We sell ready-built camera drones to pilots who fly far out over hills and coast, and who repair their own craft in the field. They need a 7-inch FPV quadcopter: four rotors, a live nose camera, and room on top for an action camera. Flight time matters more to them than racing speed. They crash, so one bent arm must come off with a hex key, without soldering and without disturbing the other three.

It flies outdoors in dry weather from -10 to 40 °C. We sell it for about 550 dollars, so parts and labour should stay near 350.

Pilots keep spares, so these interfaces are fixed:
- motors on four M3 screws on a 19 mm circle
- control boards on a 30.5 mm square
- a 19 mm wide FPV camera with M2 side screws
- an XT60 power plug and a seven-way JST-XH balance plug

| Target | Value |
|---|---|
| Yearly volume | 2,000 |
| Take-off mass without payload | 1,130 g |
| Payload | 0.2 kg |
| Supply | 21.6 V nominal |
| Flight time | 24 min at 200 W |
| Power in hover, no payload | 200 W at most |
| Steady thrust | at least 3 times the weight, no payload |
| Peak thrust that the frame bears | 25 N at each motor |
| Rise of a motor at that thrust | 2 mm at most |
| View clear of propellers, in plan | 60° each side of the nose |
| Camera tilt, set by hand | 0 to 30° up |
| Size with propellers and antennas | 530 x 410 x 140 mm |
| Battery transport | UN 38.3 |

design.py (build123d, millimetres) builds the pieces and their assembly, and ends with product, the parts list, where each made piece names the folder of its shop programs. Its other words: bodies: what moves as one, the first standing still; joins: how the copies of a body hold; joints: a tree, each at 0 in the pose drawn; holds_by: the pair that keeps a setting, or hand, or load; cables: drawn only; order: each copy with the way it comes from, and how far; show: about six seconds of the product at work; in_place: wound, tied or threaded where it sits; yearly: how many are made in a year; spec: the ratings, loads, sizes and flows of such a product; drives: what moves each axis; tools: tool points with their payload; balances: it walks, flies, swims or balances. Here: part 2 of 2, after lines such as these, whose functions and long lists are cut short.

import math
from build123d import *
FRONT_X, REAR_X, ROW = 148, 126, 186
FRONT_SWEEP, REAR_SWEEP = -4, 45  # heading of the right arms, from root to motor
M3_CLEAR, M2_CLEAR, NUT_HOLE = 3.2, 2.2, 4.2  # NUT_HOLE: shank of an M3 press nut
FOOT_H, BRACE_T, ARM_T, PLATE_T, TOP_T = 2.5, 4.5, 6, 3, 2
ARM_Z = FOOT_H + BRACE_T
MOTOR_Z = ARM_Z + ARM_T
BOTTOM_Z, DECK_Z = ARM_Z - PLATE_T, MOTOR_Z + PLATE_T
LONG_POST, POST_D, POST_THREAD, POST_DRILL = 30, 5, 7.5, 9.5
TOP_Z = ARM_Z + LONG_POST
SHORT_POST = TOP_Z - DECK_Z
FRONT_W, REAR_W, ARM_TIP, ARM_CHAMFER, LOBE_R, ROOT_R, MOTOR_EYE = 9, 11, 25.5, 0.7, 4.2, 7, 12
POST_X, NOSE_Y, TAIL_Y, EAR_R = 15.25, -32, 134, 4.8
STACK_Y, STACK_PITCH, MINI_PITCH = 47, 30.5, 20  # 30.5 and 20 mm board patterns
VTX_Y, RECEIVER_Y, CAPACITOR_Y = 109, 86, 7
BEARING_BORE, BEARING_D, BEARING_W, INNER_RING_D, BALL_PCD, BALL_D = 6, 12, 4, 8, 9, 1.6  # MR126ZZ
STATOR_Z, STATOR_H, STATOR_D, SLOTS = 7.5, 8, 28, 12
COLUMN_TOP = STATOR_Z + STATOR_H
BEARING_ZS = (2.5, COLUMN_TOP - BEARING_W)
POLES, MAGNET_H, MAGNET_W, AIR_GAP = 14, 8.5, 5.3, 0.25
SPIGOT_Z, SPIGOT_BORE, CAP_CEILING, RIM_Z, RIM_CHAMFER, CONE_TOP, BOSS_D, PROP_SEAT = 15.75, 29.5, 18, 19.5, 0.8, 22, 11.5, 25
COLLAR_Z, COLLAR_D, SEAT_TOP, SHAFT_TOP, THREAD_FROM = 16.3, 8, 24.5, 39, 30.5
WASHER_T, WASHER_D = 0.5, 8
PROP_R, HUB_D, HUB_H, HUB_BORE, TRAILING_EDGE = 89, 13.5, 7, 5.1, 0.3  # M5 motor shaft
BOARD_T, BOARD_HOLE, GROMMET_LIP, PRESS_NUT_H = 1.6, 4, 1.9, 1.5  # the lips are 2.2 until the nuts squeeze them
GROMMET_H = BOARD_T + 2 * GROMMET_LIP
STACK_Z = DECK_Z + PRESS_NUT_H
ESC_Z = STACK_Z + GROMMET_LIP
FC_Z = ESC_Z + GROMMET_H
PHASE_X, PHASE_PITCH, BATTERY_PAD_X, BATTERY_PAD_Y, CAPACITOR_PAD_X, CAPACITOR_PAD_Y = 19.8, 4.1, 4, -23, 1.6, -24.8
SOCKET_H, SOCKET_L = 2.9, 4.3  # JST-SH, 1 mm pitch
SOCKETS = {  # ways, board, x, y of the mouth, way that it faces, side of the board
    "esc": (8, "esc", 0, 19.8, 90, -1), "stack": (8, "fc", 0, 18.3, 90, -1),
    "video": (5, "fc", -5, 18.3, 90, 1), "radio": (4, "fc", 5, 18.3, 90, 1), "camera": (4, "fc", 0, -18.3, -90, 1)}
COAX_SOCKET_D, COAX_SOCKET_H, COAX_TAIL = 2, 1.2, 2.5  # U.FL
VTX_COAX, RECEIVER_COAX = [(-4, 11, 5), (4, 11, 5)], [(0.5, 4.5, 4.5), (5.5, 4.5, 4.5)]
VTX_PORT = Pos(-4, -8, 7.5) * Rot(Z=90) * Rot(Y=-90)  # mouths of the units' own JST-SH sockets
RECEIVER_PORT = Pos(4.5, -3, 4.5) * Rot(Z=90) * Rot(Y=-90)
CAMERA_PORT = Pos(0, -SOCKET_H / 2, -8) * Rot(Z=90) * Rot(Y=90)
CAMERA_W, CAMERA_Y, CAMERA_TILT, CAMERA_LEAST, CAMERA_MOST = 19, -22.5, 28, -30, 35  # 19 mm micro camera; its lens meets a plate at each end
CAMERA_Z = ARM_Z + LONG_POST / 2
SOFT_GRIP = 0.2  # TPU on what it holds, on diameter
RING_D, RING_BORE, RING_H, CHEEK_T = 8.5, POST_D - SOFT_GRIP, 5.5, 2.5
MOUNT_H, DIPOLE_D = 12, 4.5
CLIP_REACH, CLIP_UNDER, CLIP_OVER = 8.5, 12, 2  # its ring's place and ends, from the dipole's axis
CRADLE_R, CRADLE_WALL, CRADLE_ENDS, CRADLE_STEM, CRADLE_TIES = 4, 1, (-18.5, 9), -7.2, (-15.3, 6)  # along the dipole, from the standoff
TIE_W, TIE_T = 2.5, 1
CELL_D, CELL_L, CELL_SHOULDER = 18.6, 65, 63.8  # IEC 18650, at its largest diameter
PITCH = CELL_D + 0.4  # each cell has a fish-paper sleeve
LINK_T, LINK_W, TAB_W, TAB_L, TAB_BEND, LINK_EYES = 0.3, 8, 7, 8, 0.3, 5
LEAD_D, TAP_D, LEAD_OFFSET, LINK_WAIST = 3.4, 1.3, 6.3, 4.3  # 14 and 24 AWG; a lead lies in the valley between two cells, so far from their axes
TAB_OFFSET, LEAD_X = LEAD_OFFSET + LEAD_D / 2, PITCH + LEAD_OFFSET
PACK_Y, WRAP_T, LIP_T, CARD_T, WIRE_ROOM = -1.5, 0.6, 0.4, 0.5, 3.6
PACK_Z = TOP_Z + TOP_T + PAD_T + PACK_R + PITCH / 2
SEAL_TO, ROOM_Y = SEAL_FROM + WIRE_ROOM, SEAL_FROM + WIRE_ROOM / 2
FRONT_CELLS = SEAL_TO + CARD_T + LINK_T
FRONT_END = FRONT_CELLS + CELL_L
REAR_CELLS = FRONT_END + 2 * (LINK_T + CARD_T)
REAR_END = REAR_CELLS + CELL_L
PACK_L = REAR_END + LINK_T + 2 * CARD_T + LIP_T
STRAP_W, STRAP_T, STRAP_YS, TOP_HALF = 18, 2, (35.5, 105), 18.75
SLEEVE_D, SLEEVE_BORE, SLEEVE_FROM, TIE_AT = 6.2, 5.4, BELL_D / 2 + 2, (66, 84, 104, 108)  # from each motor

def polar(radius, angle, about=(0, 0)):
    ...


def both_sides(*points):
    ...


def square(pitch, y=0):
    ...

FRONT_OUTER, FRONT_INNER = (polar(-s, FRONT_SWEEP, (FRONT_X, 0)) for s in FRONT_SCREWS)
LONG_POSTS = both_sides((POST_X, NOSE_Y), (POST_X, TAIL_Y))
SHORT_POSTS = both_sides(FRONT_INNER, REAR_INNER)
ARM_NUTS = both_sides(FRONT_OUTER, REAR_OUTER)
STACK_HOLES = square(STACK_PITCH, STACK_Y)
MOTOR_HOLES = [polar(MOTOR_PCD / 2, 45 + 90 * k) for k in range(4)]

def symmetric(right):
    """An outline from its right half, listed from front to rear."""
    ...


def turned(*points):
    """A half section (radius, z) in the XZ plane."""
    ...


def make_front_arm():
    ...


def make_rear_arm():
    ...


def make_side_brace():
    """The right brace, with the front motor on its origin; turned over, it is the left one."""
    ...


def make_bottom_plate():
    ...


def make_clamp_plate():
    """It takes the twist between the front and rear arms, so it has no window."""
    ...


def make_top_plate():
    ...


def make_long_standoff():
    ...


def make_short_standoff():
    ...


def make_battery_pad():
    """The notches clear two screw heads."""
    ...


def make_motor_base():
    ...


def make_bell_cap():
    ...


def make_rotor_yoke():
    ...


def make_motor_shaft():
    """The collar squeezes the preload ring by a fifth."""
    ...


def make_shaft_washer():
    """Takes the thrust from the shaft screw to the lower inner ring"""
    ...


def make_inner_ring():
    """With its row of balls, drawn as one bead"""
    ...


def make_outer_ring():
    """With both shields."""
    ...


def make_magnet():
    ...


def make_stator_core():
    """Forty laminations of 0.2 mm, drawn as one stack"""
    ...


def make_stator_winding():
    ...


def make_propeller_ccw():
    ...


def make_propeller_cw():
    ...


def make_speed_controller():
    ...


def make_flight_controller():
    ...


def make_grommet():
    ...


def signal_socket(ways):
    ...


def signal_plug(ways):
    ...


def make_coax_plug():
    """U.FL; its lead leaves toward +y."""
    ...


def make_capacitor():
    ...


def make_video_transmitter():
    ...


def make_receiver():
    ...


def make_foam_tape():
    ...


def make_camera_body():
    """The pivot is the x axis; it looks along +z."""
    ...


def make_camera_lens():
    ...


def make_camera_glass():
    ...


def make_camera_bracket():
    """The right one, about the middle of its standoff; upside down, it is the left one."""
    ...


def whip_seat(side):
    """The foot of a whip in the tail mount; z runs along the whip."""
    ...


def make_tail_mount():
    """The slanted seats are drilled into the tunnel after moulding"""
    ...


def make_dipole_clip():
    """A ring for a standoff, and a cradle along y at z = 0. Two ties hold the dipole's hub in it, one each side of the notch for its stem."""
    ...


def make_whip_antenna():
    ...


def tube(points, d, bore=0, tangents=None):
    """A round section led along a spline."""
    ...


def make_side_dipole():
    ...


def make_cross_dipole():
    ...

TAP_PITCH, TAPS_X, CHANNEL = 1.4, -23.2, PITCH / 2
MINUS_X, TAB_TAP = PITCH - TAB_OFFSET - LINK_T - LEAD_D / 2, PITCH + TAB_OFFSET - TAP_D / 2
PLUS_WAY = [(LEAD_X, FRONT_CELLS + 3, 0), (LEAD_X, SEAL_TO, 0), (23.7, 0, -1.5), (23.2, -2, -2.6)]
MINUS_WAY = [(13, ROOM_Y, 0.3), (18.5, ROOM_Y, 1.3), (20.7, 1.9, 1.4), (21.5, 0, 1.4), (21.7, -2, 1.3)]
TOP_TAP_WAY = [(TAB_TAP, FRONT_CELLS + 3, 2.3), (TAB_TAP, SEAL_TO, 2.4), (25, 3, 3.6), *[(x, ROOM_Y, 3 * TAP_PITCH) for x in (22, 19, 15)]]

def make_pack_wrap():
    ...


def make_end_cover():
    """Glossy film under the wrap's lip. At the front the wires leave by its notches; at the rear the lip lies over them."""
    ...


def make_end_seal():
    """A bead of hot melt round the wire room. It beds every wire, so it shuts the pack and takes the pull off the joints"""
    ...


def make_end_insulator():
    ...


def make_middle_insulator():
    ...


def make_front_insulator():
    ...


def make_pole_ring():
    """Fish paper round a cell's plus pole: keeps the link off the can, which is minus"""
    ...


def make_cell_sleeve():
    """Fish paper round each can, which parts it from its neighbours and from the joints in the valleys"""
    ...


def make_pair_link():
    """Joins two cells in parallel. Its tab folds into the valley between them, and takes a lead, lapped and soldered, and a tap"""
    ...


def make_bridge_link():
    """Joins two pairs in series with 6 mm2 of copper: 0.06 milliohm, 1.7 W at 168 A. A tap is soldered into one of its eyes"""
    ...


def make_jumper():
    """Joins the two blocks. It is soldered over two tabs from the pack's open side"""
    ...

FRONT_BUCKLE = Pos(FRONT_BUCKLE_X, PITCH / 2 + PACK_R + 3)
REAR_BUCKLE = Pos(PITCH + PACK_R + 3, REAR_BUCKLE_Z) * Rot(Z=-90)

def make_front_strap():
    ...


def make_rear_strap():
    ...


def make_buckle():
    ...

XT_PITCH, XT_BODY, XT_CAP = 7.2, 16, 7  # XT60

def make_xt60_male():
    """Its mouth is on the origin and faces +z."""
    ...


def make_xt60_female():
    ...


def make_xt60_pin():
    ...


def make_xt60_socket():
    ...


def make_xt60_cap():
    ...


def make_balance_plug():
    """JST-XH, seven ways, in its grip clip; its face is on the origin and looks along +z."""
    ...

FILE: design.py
def sleeve_path(k):
    """From motor k along its arm, through the tie, and up to the speed controller's side."""
    side, front = (-1, 1)[k % 2], k < 2
    motor, heading = ((FRONT_X, 0), FRONT_SWEEP) if front else ((REAR_X, ROW), REAR_SWEEP)
    on_arm = [(*polar(-s, heading, motor), MOTOR_Z + SLEEVE_D / 2) for s in (SLEEVE_FROM, TIE_AT[k] / 2, TIE_AT[k] - 8, TIE_AT[k])]
    rise = ([(65, 8, 16.3), (49, 15, 17.2), (29.5, 31.5, 21)], [(50, 9.3, 16.3), (39.5, 16.5, 18.8), (30.5, 26, 21)])[k] if front else [(41, 96, 17.5), (36, 83, 20.5), (31, 69, 22)]
    return [(side * x, y, z) for x, y, z in on_arm + rise]


def make_sleeve(k):
    return tube(sleeve_path(k), SLEEVE_D, SLEEVE_BORE)


def cable_tie(right_half, head):
    """A tie in the YZ plane, drawn tight round circles (y, z, radius) that are given for one side."""
    def loop(lift):
        return symmetric([(y, z, r + lift) for y, z, r in right_half])

    with BuildPart() as part:
        with BuildSketch(Plane.YZ):
            add(loop(TIE_T))
            add(loop(0.03), mode=Mode.SUBTRACT)
        extrude(amount=TIE_W / 2, both=True)
        with Locations(head):
            Box(4.6, 4.4, 3.6)
    return part.part


def make_cable_tie(width):
    """Round an arm of that width, which lies along x, and its sleeve."""
    return cable_tie([(width / 2, 0, 0), (width / 2, ARM_T - ARM_CHAMFER, 0), (0, ARM_T + SLEEVE_D / 2, SLEEVE_D / 2)], Pos(0, width / 4 + 3.9, 9.4) * Rot(X=-62))


def make_dipole_tie():
    """Round a clip's cradle and the hub in it; it sinks into both."""
    return cable_tie([(0, 0, CRADLE_R - SOFT_GRIP), (CRADLE_R - SOFT_GRIP, CRADLE_WALL, 0), (0, 0, DIPOLE_D / 2 - SOFT_GRIP)], Rot(X=-140) * Pos(Z=CRADLE_R + 2.2))


# ================================================================ Standard parts

def hex_key(across, top, depth):
    with BuildPart() as key:
        with BuildSketch(Plane.XY.offset(top)):
            RegularPolygon(across / 2, 6, major_radius=False)
        extrude(amount=-depth)
    return key.part


def button_screw(length):
    """ISO 7380 M3"""
    with BuildPart() as part:
        with BuildSketch(Plane.XZ):
            with BuildLine():
                Polyline((1.3, 1.65), (0, 1.65), (0, -length), (1.15, -length), (1.5, 0.35 - length), (1.5, 0), (2.85, 0), (2.85, 0.3))
                RadiusArc((2.85, 0.3), (1.3, 1.65), -3.2)
            make_face()
        revolve(axis=Axis.Z)
        add(hex_key(2, 1.65, 1.1), mode=Mode.SUBTRACT)
    return part.part


def make_m2_screw():
    """ISO 4762 M2x6"""
    with BuildPart() as part:
        revolve(turned((0, -6), (0.75, -6), (1, -5.75), (1, 0), (1.9, 0), (1.9, 1.8), (1.75, 2), (0, 2)), Axis.Z)
        add(hex_key(1.5, 2, 1.1), mode=Mode.SUBTRACT)
    return part.part


def make_press_nut():
    """Its shank is serrated and bites into the plate; drawn plain"""
    with BuildPart() as part:
        revolve(turned((1.5, -0.9), (NUT_HOLE / 2, -0.9), (NUT_HOLE / 2, 0), (3.15, 0), (3.15, PRESS_NUT_H), (1.5, PRESS_NUT_H)), Axis.Z)
    return part.part


def make_stack_nut():
    """ISO 10511 M3"""
    with BuildPart() as part:
        add(hex_key(5.5, 2.4, 2.4))
        revolve(turned((0, 2.4), (2.6, 2.4), (2.6, 3.4), (2.2, 4), (0, 4)), Axis.Z)
        Hole(1.5)
    return part.part


def make_propeller_nut():
    """DIN 6926 M5"""
    with BuildPart() as part:
        add(hex_key(8, 4.8, 4.8))
        revolve(turned((0, 0), (4.7, 0), (4.7, 4.3), (4, 4.8), (0, 4.8)), Axis.Z, mode=Mode.INTERSECT)
        revolve(turned((0, 0), (5.9, 0), (5.9, 0.9), (3.8, 1.7), (3.8, 6.2), (3.5, 6.8), (3, 7), (0, 7)), Axis.Z)
        Hole(2.5)
    return part.part


def make_o_ring():
    with BuildPart() as part:
        Torus(BEARING_BORE / 2 + 0.5, 0.5)
    return part.part


def make_foot():
    with BuildPart() as part:
        revolve(turned((0, 0), (5, 0), (4.2, -FOOT_H), (0, -FOOT_H)), Axis.Z)
    return part.part


def make_cell():
    """IEC 18650"""
    r = CELL_D / 2
    with BuildPart() as part:
        revolve(turned((0, 0), (r - 0.4, 0), (r, 0.5), (r, CELL_SHOULDER - 0.5), (r - 0.4, CELL_SHOULDER), (3.3, CELL_SHOULDER), (3.3, CELL_L), (0, CELL_L)), Axis.Z)
    return part.part


# ================================================================ Places

ROTORS = ("front left rotor", "front right rotor", "rear left rotor", "rear right rotor")
AXES = both_sides((FRONT_X, 0), (REAR_X, ROW))
HEADINGS = (180 - FRONT_SWEEP, FRONT_SWEEP, 180 - REAR_SWEEP, REAR_SWEEP)
BELL_TURNS, PROP_TURNS = (3, 0, 12, -4), (-52, 44, 42, -56)
MOTORS = [Pos(x, y, MOTOR_Z) * Rot(Z=heading) for (x, y), heading in zip(AXES, HEADINGS)]
BELLS = [Pos(x, y, MOTOR_Z) * Rot(Z=turn) for (x, y), turn in zip(AXES, BELL_TURNS)]
PROPS = [Pos(x, y, MOTOR_Z + PROP_SEAT) * Rot(Z=turn) for (x, y), turn in zip(AXES, PROP_TURNS)]
TIES = [motor * Pos(-s, 0, -ARM_T) * Rot(Z=turn) for motor, s, turn in zip(MOTORS, TIE_AT, (180, 0, 180, 0))]
FROM_BELOW = Rot(X=180)
CAMERA = Pos(0, CAMERA_Y, CAMERA_Z) * Rot(X=90 - CAMERA_TILT)
TAIL = Pos(0, TAIL_Y, ARM_Z)
VTX, RECEIVER = Pos(0, VTX_Y, ARM_Z), Pos(0, RECEIVER_Y, DECK_Z + 1)
CLIPS = [Pos(*FRONT_INNER, DECK_Z + CLIP_UNDER), TAIL * Pos(POST_X, 0, MOUNT_H + CLIP_OVER) * Rot(Z=-90) * Rot(X=180)]  # one stands on the deck, one upside down on the tail mount
SIDE_DIPOLE = CLIPS[0] * Pos(CLIP_REACH, CRADLE_STEM)
CROSS_DIPOLE = CLIPS[1] * Pos(CLIP_REACH, CRADLE_STEM) * Rot(X=180)
COAX_PLUGS = [VTX * Pos(p) for p in VTX_COAX] + [RECEIVER * Pos(p) * Rot(Z=turn) for p, turn in zip(RECEIVER_COAX, (0, -90))]
PACK = Pos(0, PACK_Y, PACK_Z)
CRAFT_PLUG = Pos(10, -25, 58) * Rot(X=53) * Rot(Z=-9)
PACK_PLUG = Pos(-33.5, -2.6, 53.6) * Rot(Z=-7) * Rot(X=-93) * Rot(Z=-15)
BALANCE_PLUG = Pos(1.5, -44, 66.5) * Rot(X=53) * Rot(Z=59) * Rot(X=54)


def socket_place(name):
    _, board, x, y, facing, side = SOCKETS[name]
    z = {"esc": ESC_Z, "fc": FC_Z}[board] + BOARD_T * (side > 0)
    return Pos(x, STACK_Y + y, z) * Rot(Z=facing) * Rot(X=0 if side > 0 else 180)


def in_pack(x, y, z=0, way=1):
    """A place in the pack whose z runs to the rear (way 1) or to the front."""
    return PACK * Pos(x, y, z) * Rot(X=-90 * way)


# Each block is three pairs in series; the way that each pair's plus points, from left to right
CELLS = [in_pack(column * PITCH, start + CELL_L * (way < 0), row * PITCH / 2, way)
         for start in (FRONT_CELLS, REAR_CELLS) for column, way in zip((-1, 0, 1), (1, -1, 1)) for row in (-1, 1)]
BLOCK_ENDS = [(FRONT_CELLS, -1), (FRONT_END, 1), (REAR_CELLS, -1), (REAR_END, 1)]
PAIR_LINKS = [in_pack(side * PITCH, y, way=way) * Rot(Z=turn) for (y, way), side, turn in zip(BLOCK_ENDS, (1, -1, -1, 1), (180, 180, 180, 0))]
BRIDGE_LINKS = [in_pack(side * CHANNEL, y, way=way) for (y, way), side in zip(BLOCK_ENDS, (-1, 1, 1, -1))]
JUMPER = PACK * Pos(-PITCH - TAB_OFFSET - LINK_T, (FRONT_END + REAR_CELLS) / 2) * Rot(Y=-90)
STRAPS = [Pos(0, y, PACK_Z) * Rot(X=90) for y in STRAP_YS]

if __name__ == "__main__":
    front_arm, rear_arm, brace, long_post, short_post = make_front_arm(), make_rear_arm(), make_side_brace(), make_long_standoff(), make_short_standoff()
    base, cap, yoke, shaft, washer, magnet = make_motor_base(), make_bell_cap(), make_rotor_yoke(), make_motor_shaft(), make_shaft_washer(), make_magnet()
    core, winding, o_ring, ccw, cw, propeller_nut = make_stator_core(), make_stator_winding(), make_o_ring(), make_propeller_ccw(), make_propeller_cw(), make_propeller_nut()
    inner_ring, outer_ring = make_inner_ring(), make_outer_ring()
    m3 = {length: button_screw(length) for length in (6, 8, 14, 16, 20)}
    m2, press_nut, stack_nut, grommet, foot = make_m2_screw(), make_press_nut(), make_stack_nut(), make_grommet(), make_foot()
    front_tie, rear_tie, dipole_tie, coax_plug = make_cable_tie(FRONT_W), make_cable_tie(REAR_W), make_dipole_tie(), make_coax_plug()
    bracket, clip, whip, buckle = make_camera_bracket(), make_dipole_clip(), make_whip_antenna(), make_buckle()
    xt_pin, xt_socket, xt_cap = make_xt60_pin(), make_xt60_socket(), make_xt60_cap()
    cell, pole_ring, cell_sleeve, pair_link, bridge_link = make_cell(), make_pole_ring(), make_cell_sleeve(), make_pair_link(), make_bridge_link()
    middle_card, cover = make_middle_insulator(), make_end_cover()
    socket, plug = ({ways: shape(ways) for ways in (4, 5, 8)} for shape in (signal_socket, signal_plug))
    assembly = Compound(children=[
        Pos(Z=BOTTOM_Z) * make_bottom_plate(),  # Bottom plate-1
        Pos(Z=MOTOR_Z) * make_clamp_plate(),  # Clamp plate-1
        Pos(Z=TOP_Z) * make_top_plate(),  # Top plate-1
        *[motor * Pos(Z=-ARM_T) * front_arm for motor in MOTORS[:2]],  # Front arm
        *[motor * Pos(Z=-ARM_T) * rear_arm for motor in MOTORS[2:]],  # Rear arm
        Pos(-FRONT_X, 0, ARM_Z) * Rot(Y=180) * brace,  # Side brace-1
        Pos(FRONT_X, 0, FOOT_H) * brace,  # Side brace-2
        *[Pos(x, y, FOOT_H) * foot for x, y in AXES],  # Foot
        *[Pos(x, y, ARM_Z) * long_post for x, y in LONG_POSTS],  # Long standoff
        *[Pos(x, y, DECK_Z) * short_post for x, y in SHORT_POSTS],  # Short standoff
        *[Pos(x, y, DECK_Z) * press_nut for x, y in ARM_NUTS + STACK_HOLES],  # Press nut
        *[Pos(x, y, BOTTOM_Z) * FROM_BELOW * m3[14] for x, y in ARM_NUTS],  # Arm screw
        *[Pos(x, y, BOTTOM_Z) * FROM_BELOW * m3[16] for x, y in SHORT_POSTS],  # Root screw
        *[Pos(x, y, BOTTOM_Z) * FROM_BELOW * m3[8] for x, y in LONG_POSTS],  # Plate screw
        *[Pos(x, y, TOP_Z + TOP_T) * m3[8] for x, y in LONG_POSTS + SHORT_POSTS],  # Plate screw
        *[motor * base for motor in MOTORS],  # Motor base
        *[motor * Pos(x, y, -ARM_T - BRACE_T) * FROM_BELOW * m3[14] for motor in MOTORS for x, y in MOTOR_HOLES],  # Motor screw
        *[motor * core for motor in MOTORS],  # Stator core
        *[motor * winding for motor in MOTORS],  # Stator winding
        *[motor * Pos(Z=z) * outer_ring for motor in MOTORS for z in BEARING_ZS],  # Bearing outer ring
        *[bell * Pos(Z=z) * inner_ring for bell in BELLS for z in BEARING_ZS],  # Bearing inner ring
        *[bell * shaft for bell in BELLS],  # Motor shaft
        *[bell * cap for bell in BELLS],  # Bell cap
        *[bell * yoke for bell in BELLS],  # Rotor yoke
        *[bell * Rot(Z=k * 360 / POLES) * magnet for bell in BELLS for k in range(POLES)],  # Magnet
        *[bell * Pos(Z=(COLUMN_TOP + COLLAR_Z) / 2) * o_ring for bell in BELLS],  # Preload ring
        *[bell * Pos(Z=BEARING_ZS[0] - WASHER_T) * washer for bell in BELLS],  # Shaft washer
        *[bell * Pos(Z=BEARING_ZS[0] - WASHER_T) * FROM_BELOW * m3[6] for bell in BELLS],  # Shaft screw
        *[PROPS[k] * ccw for k in (0, 3)],  # Propeller CCW
        *[PROPS[k] * cw for k in (1, 2)],  # Propeller CW
        *[prop * Pos(Z=HUB_H) * propeller_nut for prop in PROPS],  # Propeller nut
        *[Pos(x, y, MOTOR_Z) * FROM_BELOW * m3[20] for x, y in STACK_HOLES],  # Stack screw
        *[Pos(x, y, STACK_Z + level * GROMMET_H) * grommet for level in (0, 1) for x, y in STACK_HOLES],  # Grommet
        *[Pos(x, y, STACK_Z + 2 * GROMMET_H) * stack_nut for x, y in STACK_HOLES],  # Stack nut
        Pos(0, STACK_Y, ESC_Z) * make_speed_controller(),  # Speed controller-1
        Pos(0, STACK_Y, FC_Z) * make_flight_controller(),  # Flight controller-1
        *[socket_place(name) * socket[8] for name in ("esc", "stack")],  # Harness socket
        *[socket_place(name) * plug[8] for name in ("esc", "stack")],  # Harness plug
        *[socket_place(name) * socket[4] for name in ("radio", "camera")],  # Signal socket
        *[place * plug[4] for place in (socket_place("radio"), socket_place("camera"), RECEIVER * RECEIVER_PORT, CAMERA * CAMERA_PORT)],  # Signal plug
        socket_place("video") * socket[5],  # Video socket-1
        *[place * plug[5] for place in (socket_place("video"), VTX * VTX_PORT)],  # Video plug
        *[place * coax_plug for place in COAX_PLUGS],  # Coax plug
        Pos(0, CAPACITOR_Y, DECK_Z + 5) * Rot(X=90) * make_capacitor(),  # Capacitor-1
        VTX * make_video_transmitter(),  # Video transmitter-1
        *[Pos(x, y, BOTTOM_Z) * FROM_BELOW * m2 for x, y in square(MINI_PITCH, VTX_Y)],  # Transmitter screw
        Pos(0, RECEIVER_Y, DECK_Z) * make_foam_tape(),  # Foam tape-1
        RECEIVER * make_receiver(),  # Receiver-1
        Pos(-POST_X, NOSE_Y, CAMERA_Z) * Rot(Y=180) * bracket,  # Camera bracket-1
        Pos(POST_X, NOSE_Y, CAMERA_Z) * bracket,  # Camera bracket-2
        CAMERA * make_camera_body(),  # Camera body-1
        CAMERA * make_camera_lens(),  # Camera lens-1
        CAMERA * make_camera_glass(),  # Camera glass-1
        *[CAMERA * Pos(side * (CAMERA_W / 2 + CHEEK_T)) * Rot(Y=side * 90) * m2 for side in (-1, 1)],  # Camera screw
        TAIL * make_tail_mount(),  # Tail mount-1
        *[TAIL * whip_seat(side) * whip for side in (-1, 1)],  # Whip antenna
        *[place * clip for place in CLIPS],  # Dipole clip
        *[place * Pos(CLIP_REACH, y) * Rot(Z=-90) * dipole_tie for place in CLIPS for y in CRADLE_TIES],  # Dipole tie
        SIDE_DIPOLE * make_side_dipole(),  # Side dipole-1
        CROSS_DIPOLE * make_cross_dipole(),  # Cross dipole-1
        make_sleeve(0),  # Front left sleeve-1
        make_sleeve(1),  # Front right sleeve-1
        make_sleeve(2),  # Rear left sleeve-1
        make_sleeve(3),  # Rear right sleeve-1
        *[place * front_tie for place in TIES[:2]],  # Front tie
        *[place * rear_tie for place in TIES[2:]],  # Rear tie
        Pos(Z=TOP_Z + TOP_T) * make_battery_pad(),  # Battery pad-1
        *[place * cell for place in CELLS],  # Cell
        *[place * Pos(Z=CELL_SHOULDER) * pole_ring for place in CELLS],  # Pole ring
        *[place * cell_sleeve for place in CELLS],  # Cell sleeve
        *[place * pair_link for place in PAIR_LINKS],  # Pair link
        *[place * bridge_link for place in BRIDGE_LINKS],  # Bridge link
        JUMPER * make_jumper(),  # Jumper-1
        in_pack(0, SEAL_TO) * make_front_insulator(),  # Front insulator-1
        *[in_pack(0, FRONT_END + LINK_T + k * CARD_T) * middle_card for k in (0, 1)],  # Middle insulator
        in_pack(0, REAR_END + LINK_T) * make_end_insulator(),  # End insulator-1
        PACK * make_end_seal(),  # End seal-1
        *[in_pack(0, y) * cover for y in (LIP_T, PACK_L - LIP_T - CARD_T)],  # End cover
        PACK * make_pack_wrap(),  # Pack wrap-1
        STRAPS[0] * make_front_strap(),  # Front strap-1
        STRAPS[1] * make_rear_strap(),  # Rear strap-1
        STRAPS[0] * FRONT_BUCKLE * buckle,  # Front buckle-1
        STRAPS[1] * REAR_BUCKLE * buckle,  # Rear buckle-1
        CRAFT_PLUG * make_xt60_male(),  # Craft plug-1
        *[CRAFT_PLUG * Pos(side * XT_PITCH / 2) * xt_pin for side in (-1, 1)],  # Craft plug pin
        CRAFT_PLUG * xt_cap,  # Craft plug cap-1
        PACK_PLUG * make_xt60_female(),  # Pack plug-1
        *[PACK_PLUG * Pos(side * XT_PITCH / 2) * xt_socket for side in (-1, 1)],  # Pack plug socket
        PACK_PLUG * xt_cap,  # Pack plug cap-1
        BALANCE_PLUG * make_balance_plug(),  # Balance plug-1
    ])

# ================================================================ Product

def copies(name, *numbers):
    return [f"{name}-{n}" for n in numbers]


def run_of(name, count, first=1):
    return copies(name, *range(first, first + count))


def put(names, way=(0, 0, 1), travel=45):
    return {"put": [names] if isinstance(names, str) else names, "from": list(way), "travel": travel}


def at(place, x=0, y=0, z=0):
    return tuple((place * Pos(x, y, z)).position)


def way_of(place, x=0, y=0, z=1):
    return tuple(Vector(at(place, x, y, z)) - place.position)


def lead(d, colour, *points, ends_on="frame"):
    """A wire through points; at each it runs from the one before toward the one after."""
    points = [Vector(p) for p in points]
    ways = [((b - p).normalized() if k + 1 < len(points) else Vector()) + ((p - a).normalized() if k else Vector())
            for k, (a, p, b) in enumerate(zip(points[:1] + points, points, points[1:] + points[-1:]))]
    bodies = ["frame"] * (len(points) - 1) + [ends_on]
    return {"d": d, "finish": f"{WIRE_COLOURS[colour]} plastic", "through": [[body, [round(v, 2) for v in p], [round(v, 3) for v in w.normalized()]] for body, p, w in zip(bodies, points, ways)]}

def phase_leads(k):
    """Three 18 AWG leads from the winding of motor k, through its sleeve, to three pads."""
    side, path = (-1, 1)[k % 2], Edge.make_spline([Vector(p) for p in sleeve_path(k)])
    for n, (across, high) in enumerate(((-1.2, -0.7), (0, 1.4), (1.2, -0.7))):
        inside = [path @ (s / 8) + (path % (s / 8)).cross(Vector(0, 0, 1)).normalized() * across * side * (1 if k < 2 else -1) + Vector(0, 0, high) for s in range(9)]
        pad_y, pad_z = STACK_Y + (2.5 - n) * PHASE_PITCH * (-1 if k < 2 else 1), ESC_Z + BOARD_T + 1.1
        under_bell = [at(MOTORS[k], -s, 1.8 * across * side * (1 if k < 2 else -1), z) for s, z in ((10.4, 4.4), (15, 3.2 + high / 2))]
        yield lead(2.1, "black", *under_bell, *inside, inside[-1] + (path % 1) * 2.5,
                   (side * (PHASE_X + 4 + n), pad_y + (-1 if k < 2 else 1) * (1 + n), pad_z + 0.5), (side * PHASE_X, pad_y, pad_z))


def plug_back(mouth, out=0):
    return at(mouth, 1.8 + out, 0, SOCKET_H / 2)


def ribbon(name, colours, *route, ends_on="frame"):
    """Signal wires side by side, pin 1 first, from the plug in a socket along a route."""
    mouth, (*_, facing, side) = socket_place(name), SOCKETS[name]
    for n, colour in enumerate(colours):
        shift = Vector((n - (len(colours) - 1) / 2) * (-1 if facing * side > 0 else 1), 0, 0)
        yield lead(0.9, colour, *[Vector(p) + shift for p in (plug_back(mouth), *route)], ends_on=ends_on)


def coax(plug, *route):
    """An antenna's lead, along a route to its plug."""
    return lead(1.2, "black", *route, *[at(COAX_PLUGS[plug], 0, COAX_TAIL + out, COAX_SOCKET_H) for out in (2, 0)])


def pack_points(*points):
    return [at(PACK, *p) for p in points]


def balance_wires():
    """One wire to each of the seven nodes, from a tab or an eye, through the channels between the cells to the wire room."""
    inner, outer = CHANNEL - LINK_EYES, CHANNEL + LINK_EYES

    def beside_minus(x, z, n):
        return [(x, FRONT_CELLS + 6, z), (x, FRONT_CELLS, z), (x - 0.2, SEAL_TO - 0.4, z), (x - 1.6, ROOM_Y + 0.2, (n - 3) * TAP_PITCH), (x - 6, ROOM_Y, (n - 3) * TAP_PITCH)]

    taps = [beside_minus(MINUS_X + (LEAD_D - TAP_D) / 2, -3, 0),
            [(inner, FRONT_END, 0), (inner + 0.5, FRONT_END - 4, 0), (7.6, FRONT_END - 16, -2.4), *beside_minus(7.6, -2.4, 1)],
            [(-outer, FRONT_CELLS - LINK_T, 0), (-outer - 0.2, ROOM_Y + 0.9, -0.6)],
            [(-TAB_TAP, FRONT_END - 3, 0), (-TAB_TAP, FRONT_END - 12, 0), (TAPS_X - 1.1, FRONT_END - 30, 0), (TAPS_X - 1.1, FRONT_CELLS + 3, 0), (TAPS_X - 1, SEAL_TO, 0)],
            [(-inner, REAR_END, 0), (-inner - 0.5, REAR_END - 4, 0), (-CHANNEL, REAR_END - 16, 0), (-CHANNEL, FRONT_END, 0), (-CHANNEL, FRONT_CELLS + 3, 0), (-CHANNEL, SEAL_TO, 0),
             (-CHANNEL - 1.6, ROOM_Y + 0.2, TAP_PITCH)],
            [(outer, REAR_CELLS, 0), (outer - 0.4, REAR_CELLS + 3, 0), (CHANNEL + 2.3, REAR_CELLS + 5, 0), (CHANNEL, REAR_CELLS + 3, 0), (CHANNEL, FRONT_END - 3, 0),
             (7.9, FRONT_END - 16, 2.2), (7.7, FRONT_END - 26, 2.4), *beside_minus(7.6, 2.4, 5)],
            [(TAB_TAP, REAR_END - 3, 2.3), (TAB_TAP, FRONT_END, 2.3), *TOP_TAP_WAY]]
    for n, tap in enumerate(taps):
        high, way = (n - 3) * TAP_PITCH, (n - 3) * 2.5
        corner = [(TAPS_X + 6, ROOM_Y, high), (TAPS_X + 0.8, ROOM_Y, high)] * (n != 3) + [(TAPS_X, ROOM_Y - 0.7, high), (TAPS_X, 0.4, high), (TAPS_X + 0.3, -1.5, high)]
        yield lead(TAP_D, "red" if n == 6 else "black", *pack_points(*tap, *corner),
                   (-17.5 + 0.35 * way, -14, 64 + 0.66 * way), at(BALANCE_PLUG, way, 0, -21), at(BALANCE_PLUG, way, 0, -16))


def xt_tail(plug, side):
    return at(plug, side * XT_PITCH / 2, 0, -XT_BODY - 3), at(plug, side * XT_PITCH / 2, 0, -XT_BODY - XT_CAP - 1)


def motor_steps(k):
    """The finished bell is spun up, and balanced to 0.08 g mm (G 6.3) with putty inside its spigot."""
    n = k + 1
    return [{"group": f"bell {n}", "steps": [{"put": [f"Motor shaft-{n}"]}, put(f"Bell cap-{n}", travel=25), put(f"Rotor yoke-{n}", BELOW, 20),
                                             put(run_of("Magnet", POLES, POLES * k + 1), BELOW, 20), put(f"Preload ring-{n}", BELOW, 20)]},
            {"group": f"motor {n}", "steps": [{"put": [f"Motor base-{n}"]}, put([f"Bearing outer ring-{2 * n - 1}", f"Bearing inner ring-{2 * n - 1}"], BELOW, 10),
                                              put([f"Bearing outer ring-{2 * n}", f"Bearing inner ring-{2 * n}"], travel=10),
                                              put([f"Stator core-{n}", f"Stator winding-{n}"], travel=15), put(f"@bell {n}", travel=20),
                                              put(f"Shaft washer-{n}", BELOW, 10), put(f"Shaft screw-{n}", BELOW, 15)]}]


def side_steps(n):
    """A brace with its two arms and motors. The arms lie on a jig, on four pins in their root holes, while it is screwed up; so it fits the plates as one."""
    motors = (n, n + 2)
    return {"group": f"side {n}", "steps": [{"put": [f"Side brace-{n}"]}, put([f"Front arm-{n}", f"Rear arm-{n}"]),
                                            *[step for m in motors for step in (put(f"@motor {m}"), put(run_of("Motor screw", 4, 4 * m - 3), BELOW, 20))],
                                            put(copies("Foot", *motors), BELOW, 10)]}


def motor_joins(k):
    n = k + 1
    return [[f"Stator core-{n}", f"Motor base-{n}", "glue"], [f"Bell cap-{n}", f"Motor shaft-{n}", "press"], [f"Rotor yoke-{n}", f"Bell cap-{n}", "press"],
            [f"Rotor yoke-{n}", f"Bell cap-{n}", "glue"],  # retaining compound, as on the bearings
            *[[bearing, f"Motor base-{n}", how] for bearing in run_of("Bearing outer ring", 2, 2 * k + 1) for how in ("press", "glue")],
            *[[magnet, f"Rotor yoke-{n}", "glue"] for magnet in run_of("Magnet", POLES, POLES * k + 1)],
            [f"Foot-{n}", f"Side brace-{k % 2 + 1}", "glue"], [CABLE_TIES[k], ARMS[k], "tie"], [CABLE_TIES[k], SLEEVES[k], "tie"]]


def thread_locks():
    """Every screw that goes into metal without a locknut, and what it is screwed into."""
    yield from zip(run_of("Shaft screw", 4), run_of("Motor shaft", 4))
    yield from ((screw, f"Motor base-{k // 4 + 1}") for k, screw in enumerate(run_of("Motor screw", 16)))
    yield from zip(run_of("Arm screw", 4), run_of("Press nut", 4))
    yield from zip(run_of("Stack screw", 4), run_of("Press nut", 4, 5))
    yield from zip(run_of("Root screw", 4), run_of("Short standoff", 4))
    yield from zip(run_of("Plate screw", 12), 2 * run_of("Long standoff", 4) + run_of("Short standoff", 4))
    yield from ((screw, "Video transmitter-1") for screw in run_of("Transmitter screw", 4))


def made(folder, material, finish):
    return {"folder": folder, "material": material, "finish": finish}


def bought(name, finish, material, grams, **more):
    return {"bought": name, "finish": finish, "material": material, "grams": grams, **more}


def tapped(d, pitch, start, end):
    return {"male": False, "d": d, "pitch": pitch, "from": list(start), "to": list(end)}


def post_threads(length):
    return [tapped(3, 0.5, (0, 0, 0), (0, 0, POST_THREAD)), tapped(3, 0.5, (0, 0, length), (0, 0, length - POST_THREAD))]


WIRE_COLOURS = {"black": "#1d1d20", "red": "#e8453c", "yellow": "#e8c520", "blue": "#4a78c8", "white": "#eeeeee", "grey": "#b0b0b0"}
BELOW, AHEAD, BEHIND = (0, 0, -1), (0, -1, 0), (0, 1, 0)
ARMS = copies("Front arm", 1, 2) + copies("Rear arm", 1, 2)
CABLE_TIES = copies("Front tie", 1, 2) + copies("Rear tie", 1, 2)
SLEEVES = [f"{name} sleeve-1" for name in ("Front left", "Front right", "Rear left", "Rear right")]
PROPELLERS = ["Propeller CCW-1", "Propeller CW-1", "Propeller CW-2", "Propeller CCW-2"]
WELDS = {"Pair link": ((5, 6), (1, 2), (7, 8), (11, 12)), "Bridge link": ((1, 2, 3, 4), (3, 4, 5, 6), (9, 10, 11, 12), (7, 8, 9, 10))}
UNIT_PLUGS = {"Video transmitter-1": ["Video plug-2", *copies("Coax plug", 1, 2)], "Receiver-1": ["Signal plug-3", *copies("Coax plug", 3, 4)], "Camera body-1": ["Signal plug-4"]}
DIPOLES = ["Side dipole-1", "Cross dipole-1"]
NEIGHBOURS = ((0, 1), (2, 3), (4, 5), (0, 2), (2, 4), (1, 3), (3, 5))  # in a block of six cells
FRAME = ("aluminium 6061-T6", "#2b2b2e aluminium")
CARBON = ("carbon fibre", "#1f1f22 plastic")
SOFT = ("TPU", "#1d1d20 plastic")
SMOKE = ("PC", "#858a94 plastic")  # smoky and translucent
STATOR, BEARING = "wound motor stator 2808, 12 slots, 1300 KV, 42 A", "ball bearing MR126ZZ 6x12x4"
CAMERA_UNIT, MALE, FEMALE = "FPV micro camera 19 mm, 5 V 0.6 W", "XT60H plug, male, 60 A", "XT60H plug, female, 60 A"
BATTERY_PADS = [(side * BATTERY_PAD_X, STACK_Y + BATTERY_PAD_Y, ESC_Z + BOARD_T + 1.7) for side in (-1, 1)]

product = {
    "name": "7-inch long-range FPV quadcopter",
    "yearly": 2000,
    "pieces": {
        "Bottom plate": made("bottom_plate", *FRAME),
        "Clamp plate": made("clamp_plate", *FRAME),
        "Top plate": made("top_plate", *CARBON),
        "Front arm": made("front_arm", *CARBON),
        "Rear arm": made("rear_arm", *FRAME),
        "Side brace": made("side_brace", *CARBON),
        "Long standoff": {**made("long_standoff", "aluminium 6061-T6", "#2e2e32 aluminium"), "threads": post_threads(LONG_POST)},
        "Short standoff": {**made("short_standoff", "aluminium 6061-T6", "#2e2e32 aluminium"), "threads": post_threads(SHORT_POST)},
        "Battery pad": made("battery_pad", "rubber", "black rubber"),
        "Motor base": made("motor_base", "aluminium 7075-T6", "#2e2e32 aluminium"),
        "Bell cap": made("bell_cap", "aluminium 7075-T6", "#2f7f69 aluminium"),
        "Rotor yoke": made("rotor_yoke", "mild steel S235", "blackened steel"),
        "Motor shaft": made("motor_shaft", "stainless steel 420", "stainless steel"),
        "Shaft washer": made("shaft_washer", "brass C260", "brass"),
        "Propeller CCW": made("propeller_ccw", *SMOKE),
        "Propeller CW": made("propeller_cw", *SMOKE),
        "Speed controller": made("speed_controller", "FR4", "black plastic"),
        "Flight controller": made("flight_controller", "FR4", "black plastic"),
        "Camera bracket": made("camera_bracket", *SOFT),
        "Tail mount": made("tail_mount", *SOFT),
        "Dipole clip": made("dipole_clip", *SOFT),
        "Pair link": made("pair_link", "copper", "copper"),
        "Bridge link": made("bridge_link", "copper", "copper"),
        "Jumper": made("jumper", "copper", "copper"),
        "End cover": made("end_cover", "PET", "#141416 plastic"),
        "Front insulator": made("front_insulator", "card", "black card"),
        "End insulator": made("end_insulator", "card", "black card"),
        "Middle insulator": made("middle_insulator", "card", "black card"),
        "Pole ring": made("pole_ring", "card", "black card"),
        "Foam tape": made("foam_tape", "foam", "black foam"),
        "Foot": {"bought": "FOOT 10x2.5"},
        "Press nut": {"bought": "CLINCH M3"},
        "Arm screw": {"bought": "ISO7380 M3x14", "finish": "stainless steel"},
        "Root screw": {"bought": "ISO7380 M3x16"},
        "Plate screw": {"bought": "ISO7380 M3x8", "finish": "stainless steel"},
        "Motor screw": {"bought": "ISO7380 M3x14"},
        "Shaft screw": {"bought": "ISO7380 M3x6"},
        "Stack screw": {"bought": "ISO7380 M3x20"},
        "Stack nut": {"bought": "ISO10511 M3"},
        "Transmitter screw": {"bought": "ISO4762 M2x6"},
        "Camera screw": {"bought": "ISO4762 M2x6"},
        "Preload ring": {"bought": "ORING 6x1"},
        "Cell": bought("lithium-ion cell 18650 in a steel can with vent and current interrupter, 3.6 V 3 Ah 30 A (80 A for 6 s)", "#4a4d52 paint", "steel DC01", 46.6),  # the can's material
        "Cell sleeve": bought("self-adhesive fish-paper sleeve for an 18650, 0.2 thick", "#2f5a48 card", "card", 0.8),
        "End seal": bought("hot-melt potting adhesive", "black rubber", "TPE", 3.5),
        "Stator core": bought(STATOR, "#3c5a48 paint", "electrical steel M270-35A", 13.5),
        "Stator winding": bought(STATOR, "#a04a24 paint", "copper", 9),
        "Magnet": bought("arc magnet N52H 8.5 x 5.3 x 1.7", "nickel", "neodymium", 0.58),
        "Bearing outer ring": bought(BEARING, "steel", "bearing steel 100Cr6", 1.1),
        "Bearing inner ring": bought(BEARING, "steel", "bearing steel 100Cr6", 0.6),
        "Propeller nut": bought("flanged locknut DIN 6926 M5", "zinc steel", "steel", 2, threads=[tapped(5, 0.8, (0, 0, 0), (0, 0, 7))]),
        "Grommet": bought("damping grommet M3 for a 4 mm hole", "black rubber", "silicone", 0.1),
        "Harness socket": bought("socket JST-SH 8-way", "#e8e2cf plastic", "PA6", 0.2),
        "Harness plug": bought("plug JST-SH 8-way", "white plastic", "PA6", 0.1),
        "Signal socket": bought("socket JST-SH 4-way", "#e8e2cf plastic", "PA6", 0.1),
        "Signal plug": bought("plug JST-SH 4-way", "white plastic", "PA6", 0.05),
        "Video socket": bought("socket JST-SH 5-way", "#e8e2cf plastic", "PA6", 0.12),
        "Video plug": bought("plug JST-SH 5-way", "white plastic", "PA6", 0.06),
        "Coax plug": bought("plug U.FL, on an antenna's lead", "brass", "brass", 0.03),
        "Capacitor": bought("low-ESR electrolytic capacitor 1000 uF 35 V", "#1c1c1c plastic", "aluminium", 2.8),
        "Video transmitter": bought("video transmitter 5.8 GHz, 9 V 4 W, in a finned case", "aluminium", "aluminium", 12,
                                    threads=[tapped(2, 0.4, (x, y, 0), (x, y, 5.5)) for x, y in square(MINI_PITCH)]),
        "Receiver": bought("diversity radio receiver 915 MHz, 5 V 0.5 W, in shrink sleeve", "#22304a plastic", "FR4", 2.5),
        "Camera body": bought(CAMERA_UNIT, "#1d1d20 plastic", "ABS", 5,
                              threads=[tapped(2, 0.4, (side * CAMERA_W / 2, 0, 0), (side * (CAMERA_W / 2 - 4.5), 0, 0)) for side in (-1, 1)]),
        "Camera lens": bought(CAMERA_UNIT, "#3a3a40 plastic", "ABS", 3.5),
        "Camera glass": bought(CAMERA_UNIT, "#0b1410 plastic", "glass", 0.4),  # coated glass over a dark barrel
        "Whip antenna": bought("whip antenna 5.8 GHz in a capped tube", "#1d1d20 plastic", "PA6", 2),
        "Side dipole": bought("T dipole antenna 915 MHz, short stem", "black rubber", "TPE", 3),
        "Cross dipole": bought("T dipole antenna 915 MHz, long stem", "black rubber", "TPE", 3),
        **{name[:-2]: bought(f"braided PET sleeve 6 mm, {length} long", "#232326 fabric", "fabric", 0.6) for name, length in zip(SLEEVES, (109, 108, 135, 136))},
        "Front tie": bought("cable tie 2.5 x 80", "#1d1d20 plastic", "PA6", 0.2),
        "Rear tie": bought("cable tie 2.5 x 100", "#1d1d20 plastic", "PA6", 0.2),
        "Dipole tie": bought("cable tie 2.5 x 80", "#1d1d20 plastic", "PA6", 0.15),
        "Pack wrap": bought("PVC heat-shrink sleeve, 100 flat", "#2a292c plastic", "PVC", 12, flexible=True),
        "Front strap": bought("hook-and-loop battery strap 18 x 280", "#1b1a1d fabric", "fabric", 5),
        "Front buckle": bought("hook-and-loop battery strap 18 x 280", "chrome", "steel", 1.3),
        "Rear strap": bought("hook-and-loop battery strap 18 x 250", "#1b1a1d fabric", "fabric", 4.5),
        "Rear buckle": bought("hook-and-loop battery strap 18 x 250", "chrome", "steel", 1.3),
        "Craft plug": bought(MALE, "#f2b51d plastic", "PA6", 1.2),
        "Craft plug pin": bought(MALE, "brass", "brass", 1.2),
        "Craft plug cap": bought(MALE, "#4a4a4f plastic", "PA6", 0.5),
        "Pack plug": bought(FEMALE, "#f2b51d plastic", "PA6", 1.4),
        "Pack plug socket": bought(FEMALE, "brass", "brass", 1.2),
        "Pack plug cap": bought(FEMALE, "#4a4a4f plastic", "PA6", 0.5),
        "Balance plug": bought("balance plug JST-XH 7-way with grip clip", "white plastic", "PA6", 1.5),
    },
    "bodies": {
        "frame": ["Bottom plate-1"],
        **{rotor: [PROPELLERS[k], *run_of("Magnet", POLES, POLES * k + 1), *run_of("Bearing inner ring", 2, 2 * k + 1),
                   *[f"{name}-{k + 1}" for name in ("Motor shaft", "Bell cap", "Rotor yoke", "Preload ring", "Shaft washer", "Shaft screw", "Propeller nut")]]
           for k, rotor in enumerate(ROTORS)},
        "camera": ["Camera body-1", "Camera lens-1", "Camera glass-1", "Camera screw-1", "Camera screw-2", "Signal plug-4"],
    },
    "joins": [
        *[join for k in range(4) for join in motor_joins(k)],
        *[[screw, thread, "glue"] for screw, thread in thread_locks()],  # medium thread lock, which a hex key undoes
        *[[screw, "Camera body-1", "glue"] for screw in run_of("Camera screw", 2)],  # a dry locking coat for plastics, which doesn't craze the housing
        *[[nut, "Clamp plate-1", "press"] for nut in run_of("Press nut", 8)],
        ["Harness socket-1", "Speed controller-1", "solder"],
        *[[socket, "Flight controller-1", "solder"] for socket in ["Harness socket-2", "Video socket-1", *run_of("Signal socket", 2)]],
        *[[f"{kind} plug-{n}", f"{kind} socket-{n}", "press"] for kind, count in (("Harness", 2), ("Signal", 2), ("Video", 1)) for n in range(1, count + 1)],  # held by their friction ribs and pulled by hand
        *[[plug, unit, "press"] for unit, plugs in UNIT_PLUGS.items() for plug in plugs],
        ["Capacitor-1", "Clamp plate-1", "glue"], ["Foam tape-1", "Clamp plate-1", "glue"], ["Receiver-1", "Foam tape-1", "glue"],
        *[[f"Camera bracket-{n}", f"Long standoff-{n}", "press"] for n in (1, 2)],
        *[["Tail mount-1", post, "press"] for post in copies("Long standoff", 3, 4)],
        *[[whip, "Tail mount-1", "press"] for whip in run_of("Whip antenna", 2)],
        ["Dipole clip-1", "Short standoff-2", "press"], ["Dipole clip-2", "Long standoff-4", "press"],
        *[[tie, held, "tie"] for k, antenna in enumerate(DIPOLES) for tie in run_of("Dipole tie", 2, 2 * k + 1) for held in (antenna, f"Dipole clip-{k + 1}")],
        ["Battery pad-1", "Top plate-1", "glue"],
        *[[f"{link}-{n}", cell, "weld"] for link, groups in WELDS.items() for n, group in enumerate(groups, 1) for cell in copies("Cell", *group)],  # by laser, once their wires are soldered on
        *[["Jumper-1", link, "solder"] for link in copies("Pair link", 2, 3)],
        *[[f"Cell sleeve-{first + a}", f"Cell sleeve-{first + b}", "glue"] for first in (1, 7) for a, b in NEIGHBOURS],  # hot-melt beads, so that the links carry no load
        *[[f"{paper}-{n}", f"Cell-{n}", "glue"] for paper in ("Pole ring", "Cell sleeve") for n in range(1, 13)],  # the fish paper is self-adhesive
        *[[card, f"Bridge link-{n}", "glue"] for n, card in enumerate(("Front insulator-1", "Middle insulator-1", "Middle insulator-2", "End insulator-1"), 1)],
        ["Middle insulator-1", "Middle insulator-2", "glue"], ["End seal-1", "Front insulator-1", "glue"], ["End cover-1", "End seal-1", "glue"], ["End cover-2", "End insulator-1", "glue"],
        *[[cover, "Pack wrap-1", "glue"] for cover in run_of("End cover", 2)],  # the wrap is shrunk tight over them and both blocks of cells
        *[[strap, held, "tie"] for strap in ("Front strap-1", "Rear strap-1") for held in ("Pack wrap-1", "Top plate-1")],  # drawn through the buckle and shut by hook and loop
    ],
    "joints": [
        *[{"name": rotor, "type": "hinge", "on": "frame", "moves": rotor, "at": [x, y, MOTOR_Z + STATOR_Z], "axis": [0, 0, 1]} for rotor, (x, y) in zip(ROTORS, AXES)],
        {"name": "camera tilt", "type": "hinge", "on": "frame", "moves": "camera", "at": [0, CAMERA_Y, CAMERA_Z], "axis": [-1, 0, 0],
         "range": [CAMERA_LEAST - CAMERA_TILT, CAMERA_MOST - CAMERA_TILT], "holds_by": ["Camera bracket-2", "Camera body-1"]},  # both screws squeeze the soft cheeks
    ],
    # 1300 KV is 7.3 mN m an ampere: 19 A steady, 42 A peak. The propeller takes 0.04 N m in hover (3.1 N), 0.25 at 21,500 rpm (19 N)
    "drives": [{"joint": rotor, "by": [f"Stator core-{k + 1}", f"Rotor yoke-{k + 1}"], "rated": 0.14, "peak": 0.3, "speed": 129000, "brake": False} for k, rotor in enumerate(ROTORS)],
    # An action camera's mount goes under the four front screws of the top plate, or a strap through its two slots. For it the pack slides 15 back
    # in its straps, and the XT60 lead leaves by the frame's open side
    "tools": [{"on": "Top plate-1", "at": [0, NOSE_Y + 15, TOP_Z + TOP_T], "payload_kg": 0.2}],
    "balances": True,  # its centre of mass lies at y = 75, so the front rotors bear 60% in hover
    # Rails
    #   pack, 21.6 V (25.2 full), 59 milliohm: copper links, XT60 pair, 14 AWG, speed controller's tab, capacitor, suppressors; 0.5 A on through the harness
    #   It gives 60 A steadily (44 N of thrust). Full throttle on a fresh pack draws 122 A; the cells give 160 A for 6 s, and at 170 A the bridges shut themselves.
    #   The pack has no protection board, since a cut-off would drop the craft. It has no fuse yet: the plus lead still needs a slow one that blows only on a short. The flight controller reads its volts and current, eases
    #   the throttle to 60 A after a burst and warns at 3 V a cell. The charger watches each pair through the balance plug.
    #   9 V, 1 A, flight controller: video transmitter.  5 V, 1 A, flight controller: camera, receiver, spare port.  3.3 V, 0.3 A: its own chips
    # Loads
    #   each motor: one bridge of the speed controller, 42 A peak, by three 18 AWG leads; position from back-EMF comparators, braked electrically
    #   throttle signals, current and telemetry: the eight-way harness.  Gyro and barometer: on the flight controller
    #   camera and receiver: a four-way lead each; video transmitter: a five-way one.  Whips and dipoles: coaxial leads with U.FL plugs
    #   spare port on the flight controller: a satellite receiver with compass, for the return home, and a buzzer may be soldered there
    # Stop: no button; disarming or the receiver's failsafe shuts all bridges, and the XT60 pair parts the supply. It is drawn unplugged.
    "cables": [
        *[wire for k in range(4) for wire in phase_leads(k)],
        lead(LEAD_D, "red", *pack_points((LEAD_X, REAR_END - 2, 0), (LEAD_X, FRONT_END, 0), *PLUS_WAY),
             (20.8, -8.5, 53), (20.3, -14, 46), (11, -25, 45), (0, -37.5, 49), (-11, -41, 50.4), (-24, -39.5, 52), (-35, -33, 53), *xt_tail(PACK_PLUG, -1)[::-1]),
        lead(LEAD_D, "black", *pack_points((MINUS_X, FRONT_CELLS + TAB_L - 1, 0), (MINUS_X, FRONT_CELLS, 0), (MINUS_X + 0.9, ROOM_Y + 0.7, 0), *MINUS_WAY),
             (22.5, -9, 60.5), (22.8, -14.5, 55), (21, -22.5, 50), (11, -33.5, 51), (-1.5, -41, 53.3), (-14, -42.5, 55.6), (-26, -37, 56), *xt_tail(PACK_PLUG, 1)[::-1]),
        lead(LEAD_D, "red", *xt_tail(CRAFT_PLUG, -1), (3, -0.5, 37.5), (-2.5, 8, 31.5), (-4.5, 17, 27), BATTERY_PADS[0]),
        lead(LEAD_D, "black", *xt_tail(CRAFT_PLUG, 1), (10, -1.3, 38), (6, 7.5, 32), (4.5, 17, 27), BATTERY_PADS[1]),
        *balance_wires(),
        *[lead(0.8, "grey", (side * 2.5, CAPACITOR_Y + 10, DECK_Z + 5), (side * 2, STACK_Y + CAPACITOR_PAD_Y - 2.7, ESC_Z + BOARD_T + 0.7),
               (side * CAPACITOR_PAD_X, STACK_Y + CAPACITOR_PAD_Y, ESC_Z + BOARD_T + 0.4)) for side in (-1, 1)],
        *ribbon("stack", ("red", "black", "yellow", "blue", "white", "white", "white", "white"),
                (0, STACK_Y + 24.5, 23.2), (0, STACK_Y + 27, 20.6), (0, STACK_Y + 24.5, 18.1), plug_back(socket_place("esc"))),
        *ribbon("video", ("red", "black", "yellow", "black", "white"), (-5, 74, 28), (-4.5, 90, 27), (-4, 97.5, 23), *[plug_back(VTX * VTX_PORT, out) for out in (3, 0)]),
        *ribbon("radio", ("red", "black", "yellow", "white"), (5, 72, 28.5), (4.5, 79, 28), *[plug_back(RECEIVER * RECEIVER_PORT, out) for out in (2, 0)]),
        *ribbon("camera", ("red", "black", "yellow", "white"), (0, 22, 27.9), (0, 12, 27.1), (0, -2, 27.1), (0, -6.5, 20), *[plug_back(CAMERA * CAMERA_PORT, out) for out in (2.5, 0)], ends_on="camera"),
        *[coax(k, at(TAIL * whip_seat(side)), at(TAIL * whip_seat(side), 0, 0, -3), (side * 1.5, TAIL_Y + 6, ARM_Z + 1.4), (side * 3, TAIL_Y - 3, ARM_Z + 3.5)) for k, side in enumerate((-1, 1))],
        coax(2, at(CROSS_DIPOLE, -12), (22, 141, 22.5), (17, 142.5, 27), (9, 137, 29.5), (4, 120, 29), (1, 102, 24.5)),
        coax(3, at(SIDE_DIPOLE, -9), (11.3, 2.6, 27.6), (8.8, 8, 26.5), (10, 20, 30), (9.5, 32, 33), (9.5, 62, 33), (11.5, 80, 27), (12.5, 88, 23.4)),
    ],
    "order": [
        *[step for k in range(4) for step in motor_steps(k)],
        {"group": "deck", "steps": [{"put": ["Clamp plate-1"]}, put(run_of("Press nut", 8), travel=10), put(run_of("Stack screw", 4), BELOW, 25)]},
        {"group": "esc", "steps": [{"put": ["Speed controller-1"]}, put("Harness socket-1", BELOW, 10), put(run_of("Grommet", 4), travel=10)]},
        {"group": "fc", "steps": [{"put": ["Flight controller-1"]}, put("Harness socket-2", BELOW, 10), put(["Video socket-1", *run_of("Signal socket", 2)], travel=10), put(run_of("Grommet", 4, 5), travel=10)]},
        {"group": "nose", "steps": [{"put": ["Camera body-1", "Camera lens-1", "Camera glass-1"]}, put("Signal plug-4", way_of(CAMERA, z=-1), 5),
                                    *[put(f"{name}-{n}", (side, 0, 0), 15) for name in ("Camera bracket", "Camera screw") for n, side in ((1, -1), (2, 1))]]},
        {"group": "tail", "steps": [{"put": ["Tail mount-1"]}, *[put(f"Whip antenna-{n}", way_of(whip_seat(side)), 20) for n, side in ((1, -1), (2, 1))]]},  # plug and lead first
        *[{"group": f"dipole {k + 1}", "steps": [{"put": [f"Dipole clip-{k + 1}"]}, put(antenna, way_of(CLIPS[k]), 10), {"put": run_of("Dipole tie", 2, 2 * k + 1), "in_place": "tied"}]}
          for k, antenna in enumerate(DIPOLES)],
        *[{"group": f"cell {n}", "steps": [{"put": [f"Cell-{n}"]}, put(f"Pole ring-{n}", way_of(place), 5), put(f"Cell sleeve-{n}", way_of(place), 70)]} for n, place in enumerate(CELLS, 1)],
        {"group": "front block", "steps": [{"put": ["Bridge link-1", "Pair link-1"]}, *[put(f"@cell {n}", BEHIND, 70) for n in range(1, 7)], put(["Bridge link-2", "Pair link-2"], BEHIND, 10),
                                           put("Middle insulator-1", BEHIND, 10), put("Front insulator-1", AHEAD, 10)]},
        {"group": "rear block", "steps": [{"put": ["Bridge link-3", "Pair link-3"]}, *[put(f"@cell {n}", BEHIND, 70) for n in range(7, 13)], put(["Bridge link-4", "Pair link-4"], BEHIND, 10),
                                          put("End insulator-1", BEHIND, 10), put("Middle insulator-2", AHEAD, 10)]},
        {"group": "pack", "steps": [{"put": ["@front block"]}, put("@rear block", BEHIND, 10), put("Jumper-1", (-1, 0, 0), 10), put("End cover-2", BEHIND, 10),
                                    {"put": ["End seal-1"], "in_place": "poured"}, put("End cover-1", AHEAD, 10), {"put": ["Pack wrap-1"], "in_place": "threaded"}]},  # slid on wide, then shrunk
        side_steps(1), side_steps(2),
        {"put": ["Bottom plate-1"]},
        put("@side 1"), put("@side 2"), put("@deck"), put(run_of("Arm screw", 4), BELOW, 20),
        put(run_of("Short standoff", 4)), put(run_of("Root screw", 4), BELOW, 20), put(run_of("Long standoff", 4)), put(run_of("Plate screw", 4), BELOW, 20),
        put("@esc"), put("Capacitor-1"), put(SLEEVES), {"put": CABLE_TIES, "in_place": "tied"},
        put("@fc"), put(run_of("Stack nut", 4), travel=15),
        put(run_of("Harness plug", 2), BEHIND, 5), put(["Video plug-1", "Signal plug-1"], BEHIND, 5), put("Signal plug-2", AHEAD, 5),
        put("Video transmitter-1"), put(run_of("Transmitter screw", 4), BELOW, 10), put("Foam tape-1"), put("Receiver-1"),
        put("@nose"), put("@tail"), put(UNIT_PLUGS["Video transmitter-1"], travel=10), put("@dipole 1"), put("@dipole 2"), put(UNIT_PLUGS["Receiver-1"], travel=10),
        put("Top plate-1"), put(run_of("Plate screw", 8, 5), travel=15), put("Battery pad-1"), put("@pack"),
        put(["Front buckle-1", "Rear buckle-1"]), {"put": ["Front strap-1", "Rear strap-1"], "in_place": "threaded"},
        put(["Craft plug-1", "Craft plug pin-1", "Craft plug pin-2", "Craft plug cap-1"], way_of(CRAFT_PLUG), 20),
        put(["Pack plug-1", "Pack plug socket-1", "Pack plug socket-2", "Pack plug cap-1"]), put("Balance plug-1"),
        put(PROPELLERS, travel=20), put(run_of("Propeller nut", 4), travel=15),
    ],
    "show": [
        {"move": {"camera tilt": -CAMERA_TILT}, "seconds": 1},
        {"move": {"camera tilt": 0}, "seconds": 1},
        {"move": {rotor: 2160 * hand for rotor, hand in zip(ROTORS, (1, -1, -1, 1))}, "seconds": 4, "steady": True},
    ],
    "spec": {"grams": 1130, "volts": 21.6, "watts": 200, "run_hours": 0.4, "mates": [["Motor base-1", "PCD 19"], ["Clamp plate-1", "holes 30.5"]],
             "loads": [{"on": base, "newtons": 25, "way": [0, 0, 1]} for base in copies("Motor base", 2, 4)]},  # a rotor's peak thrust
}
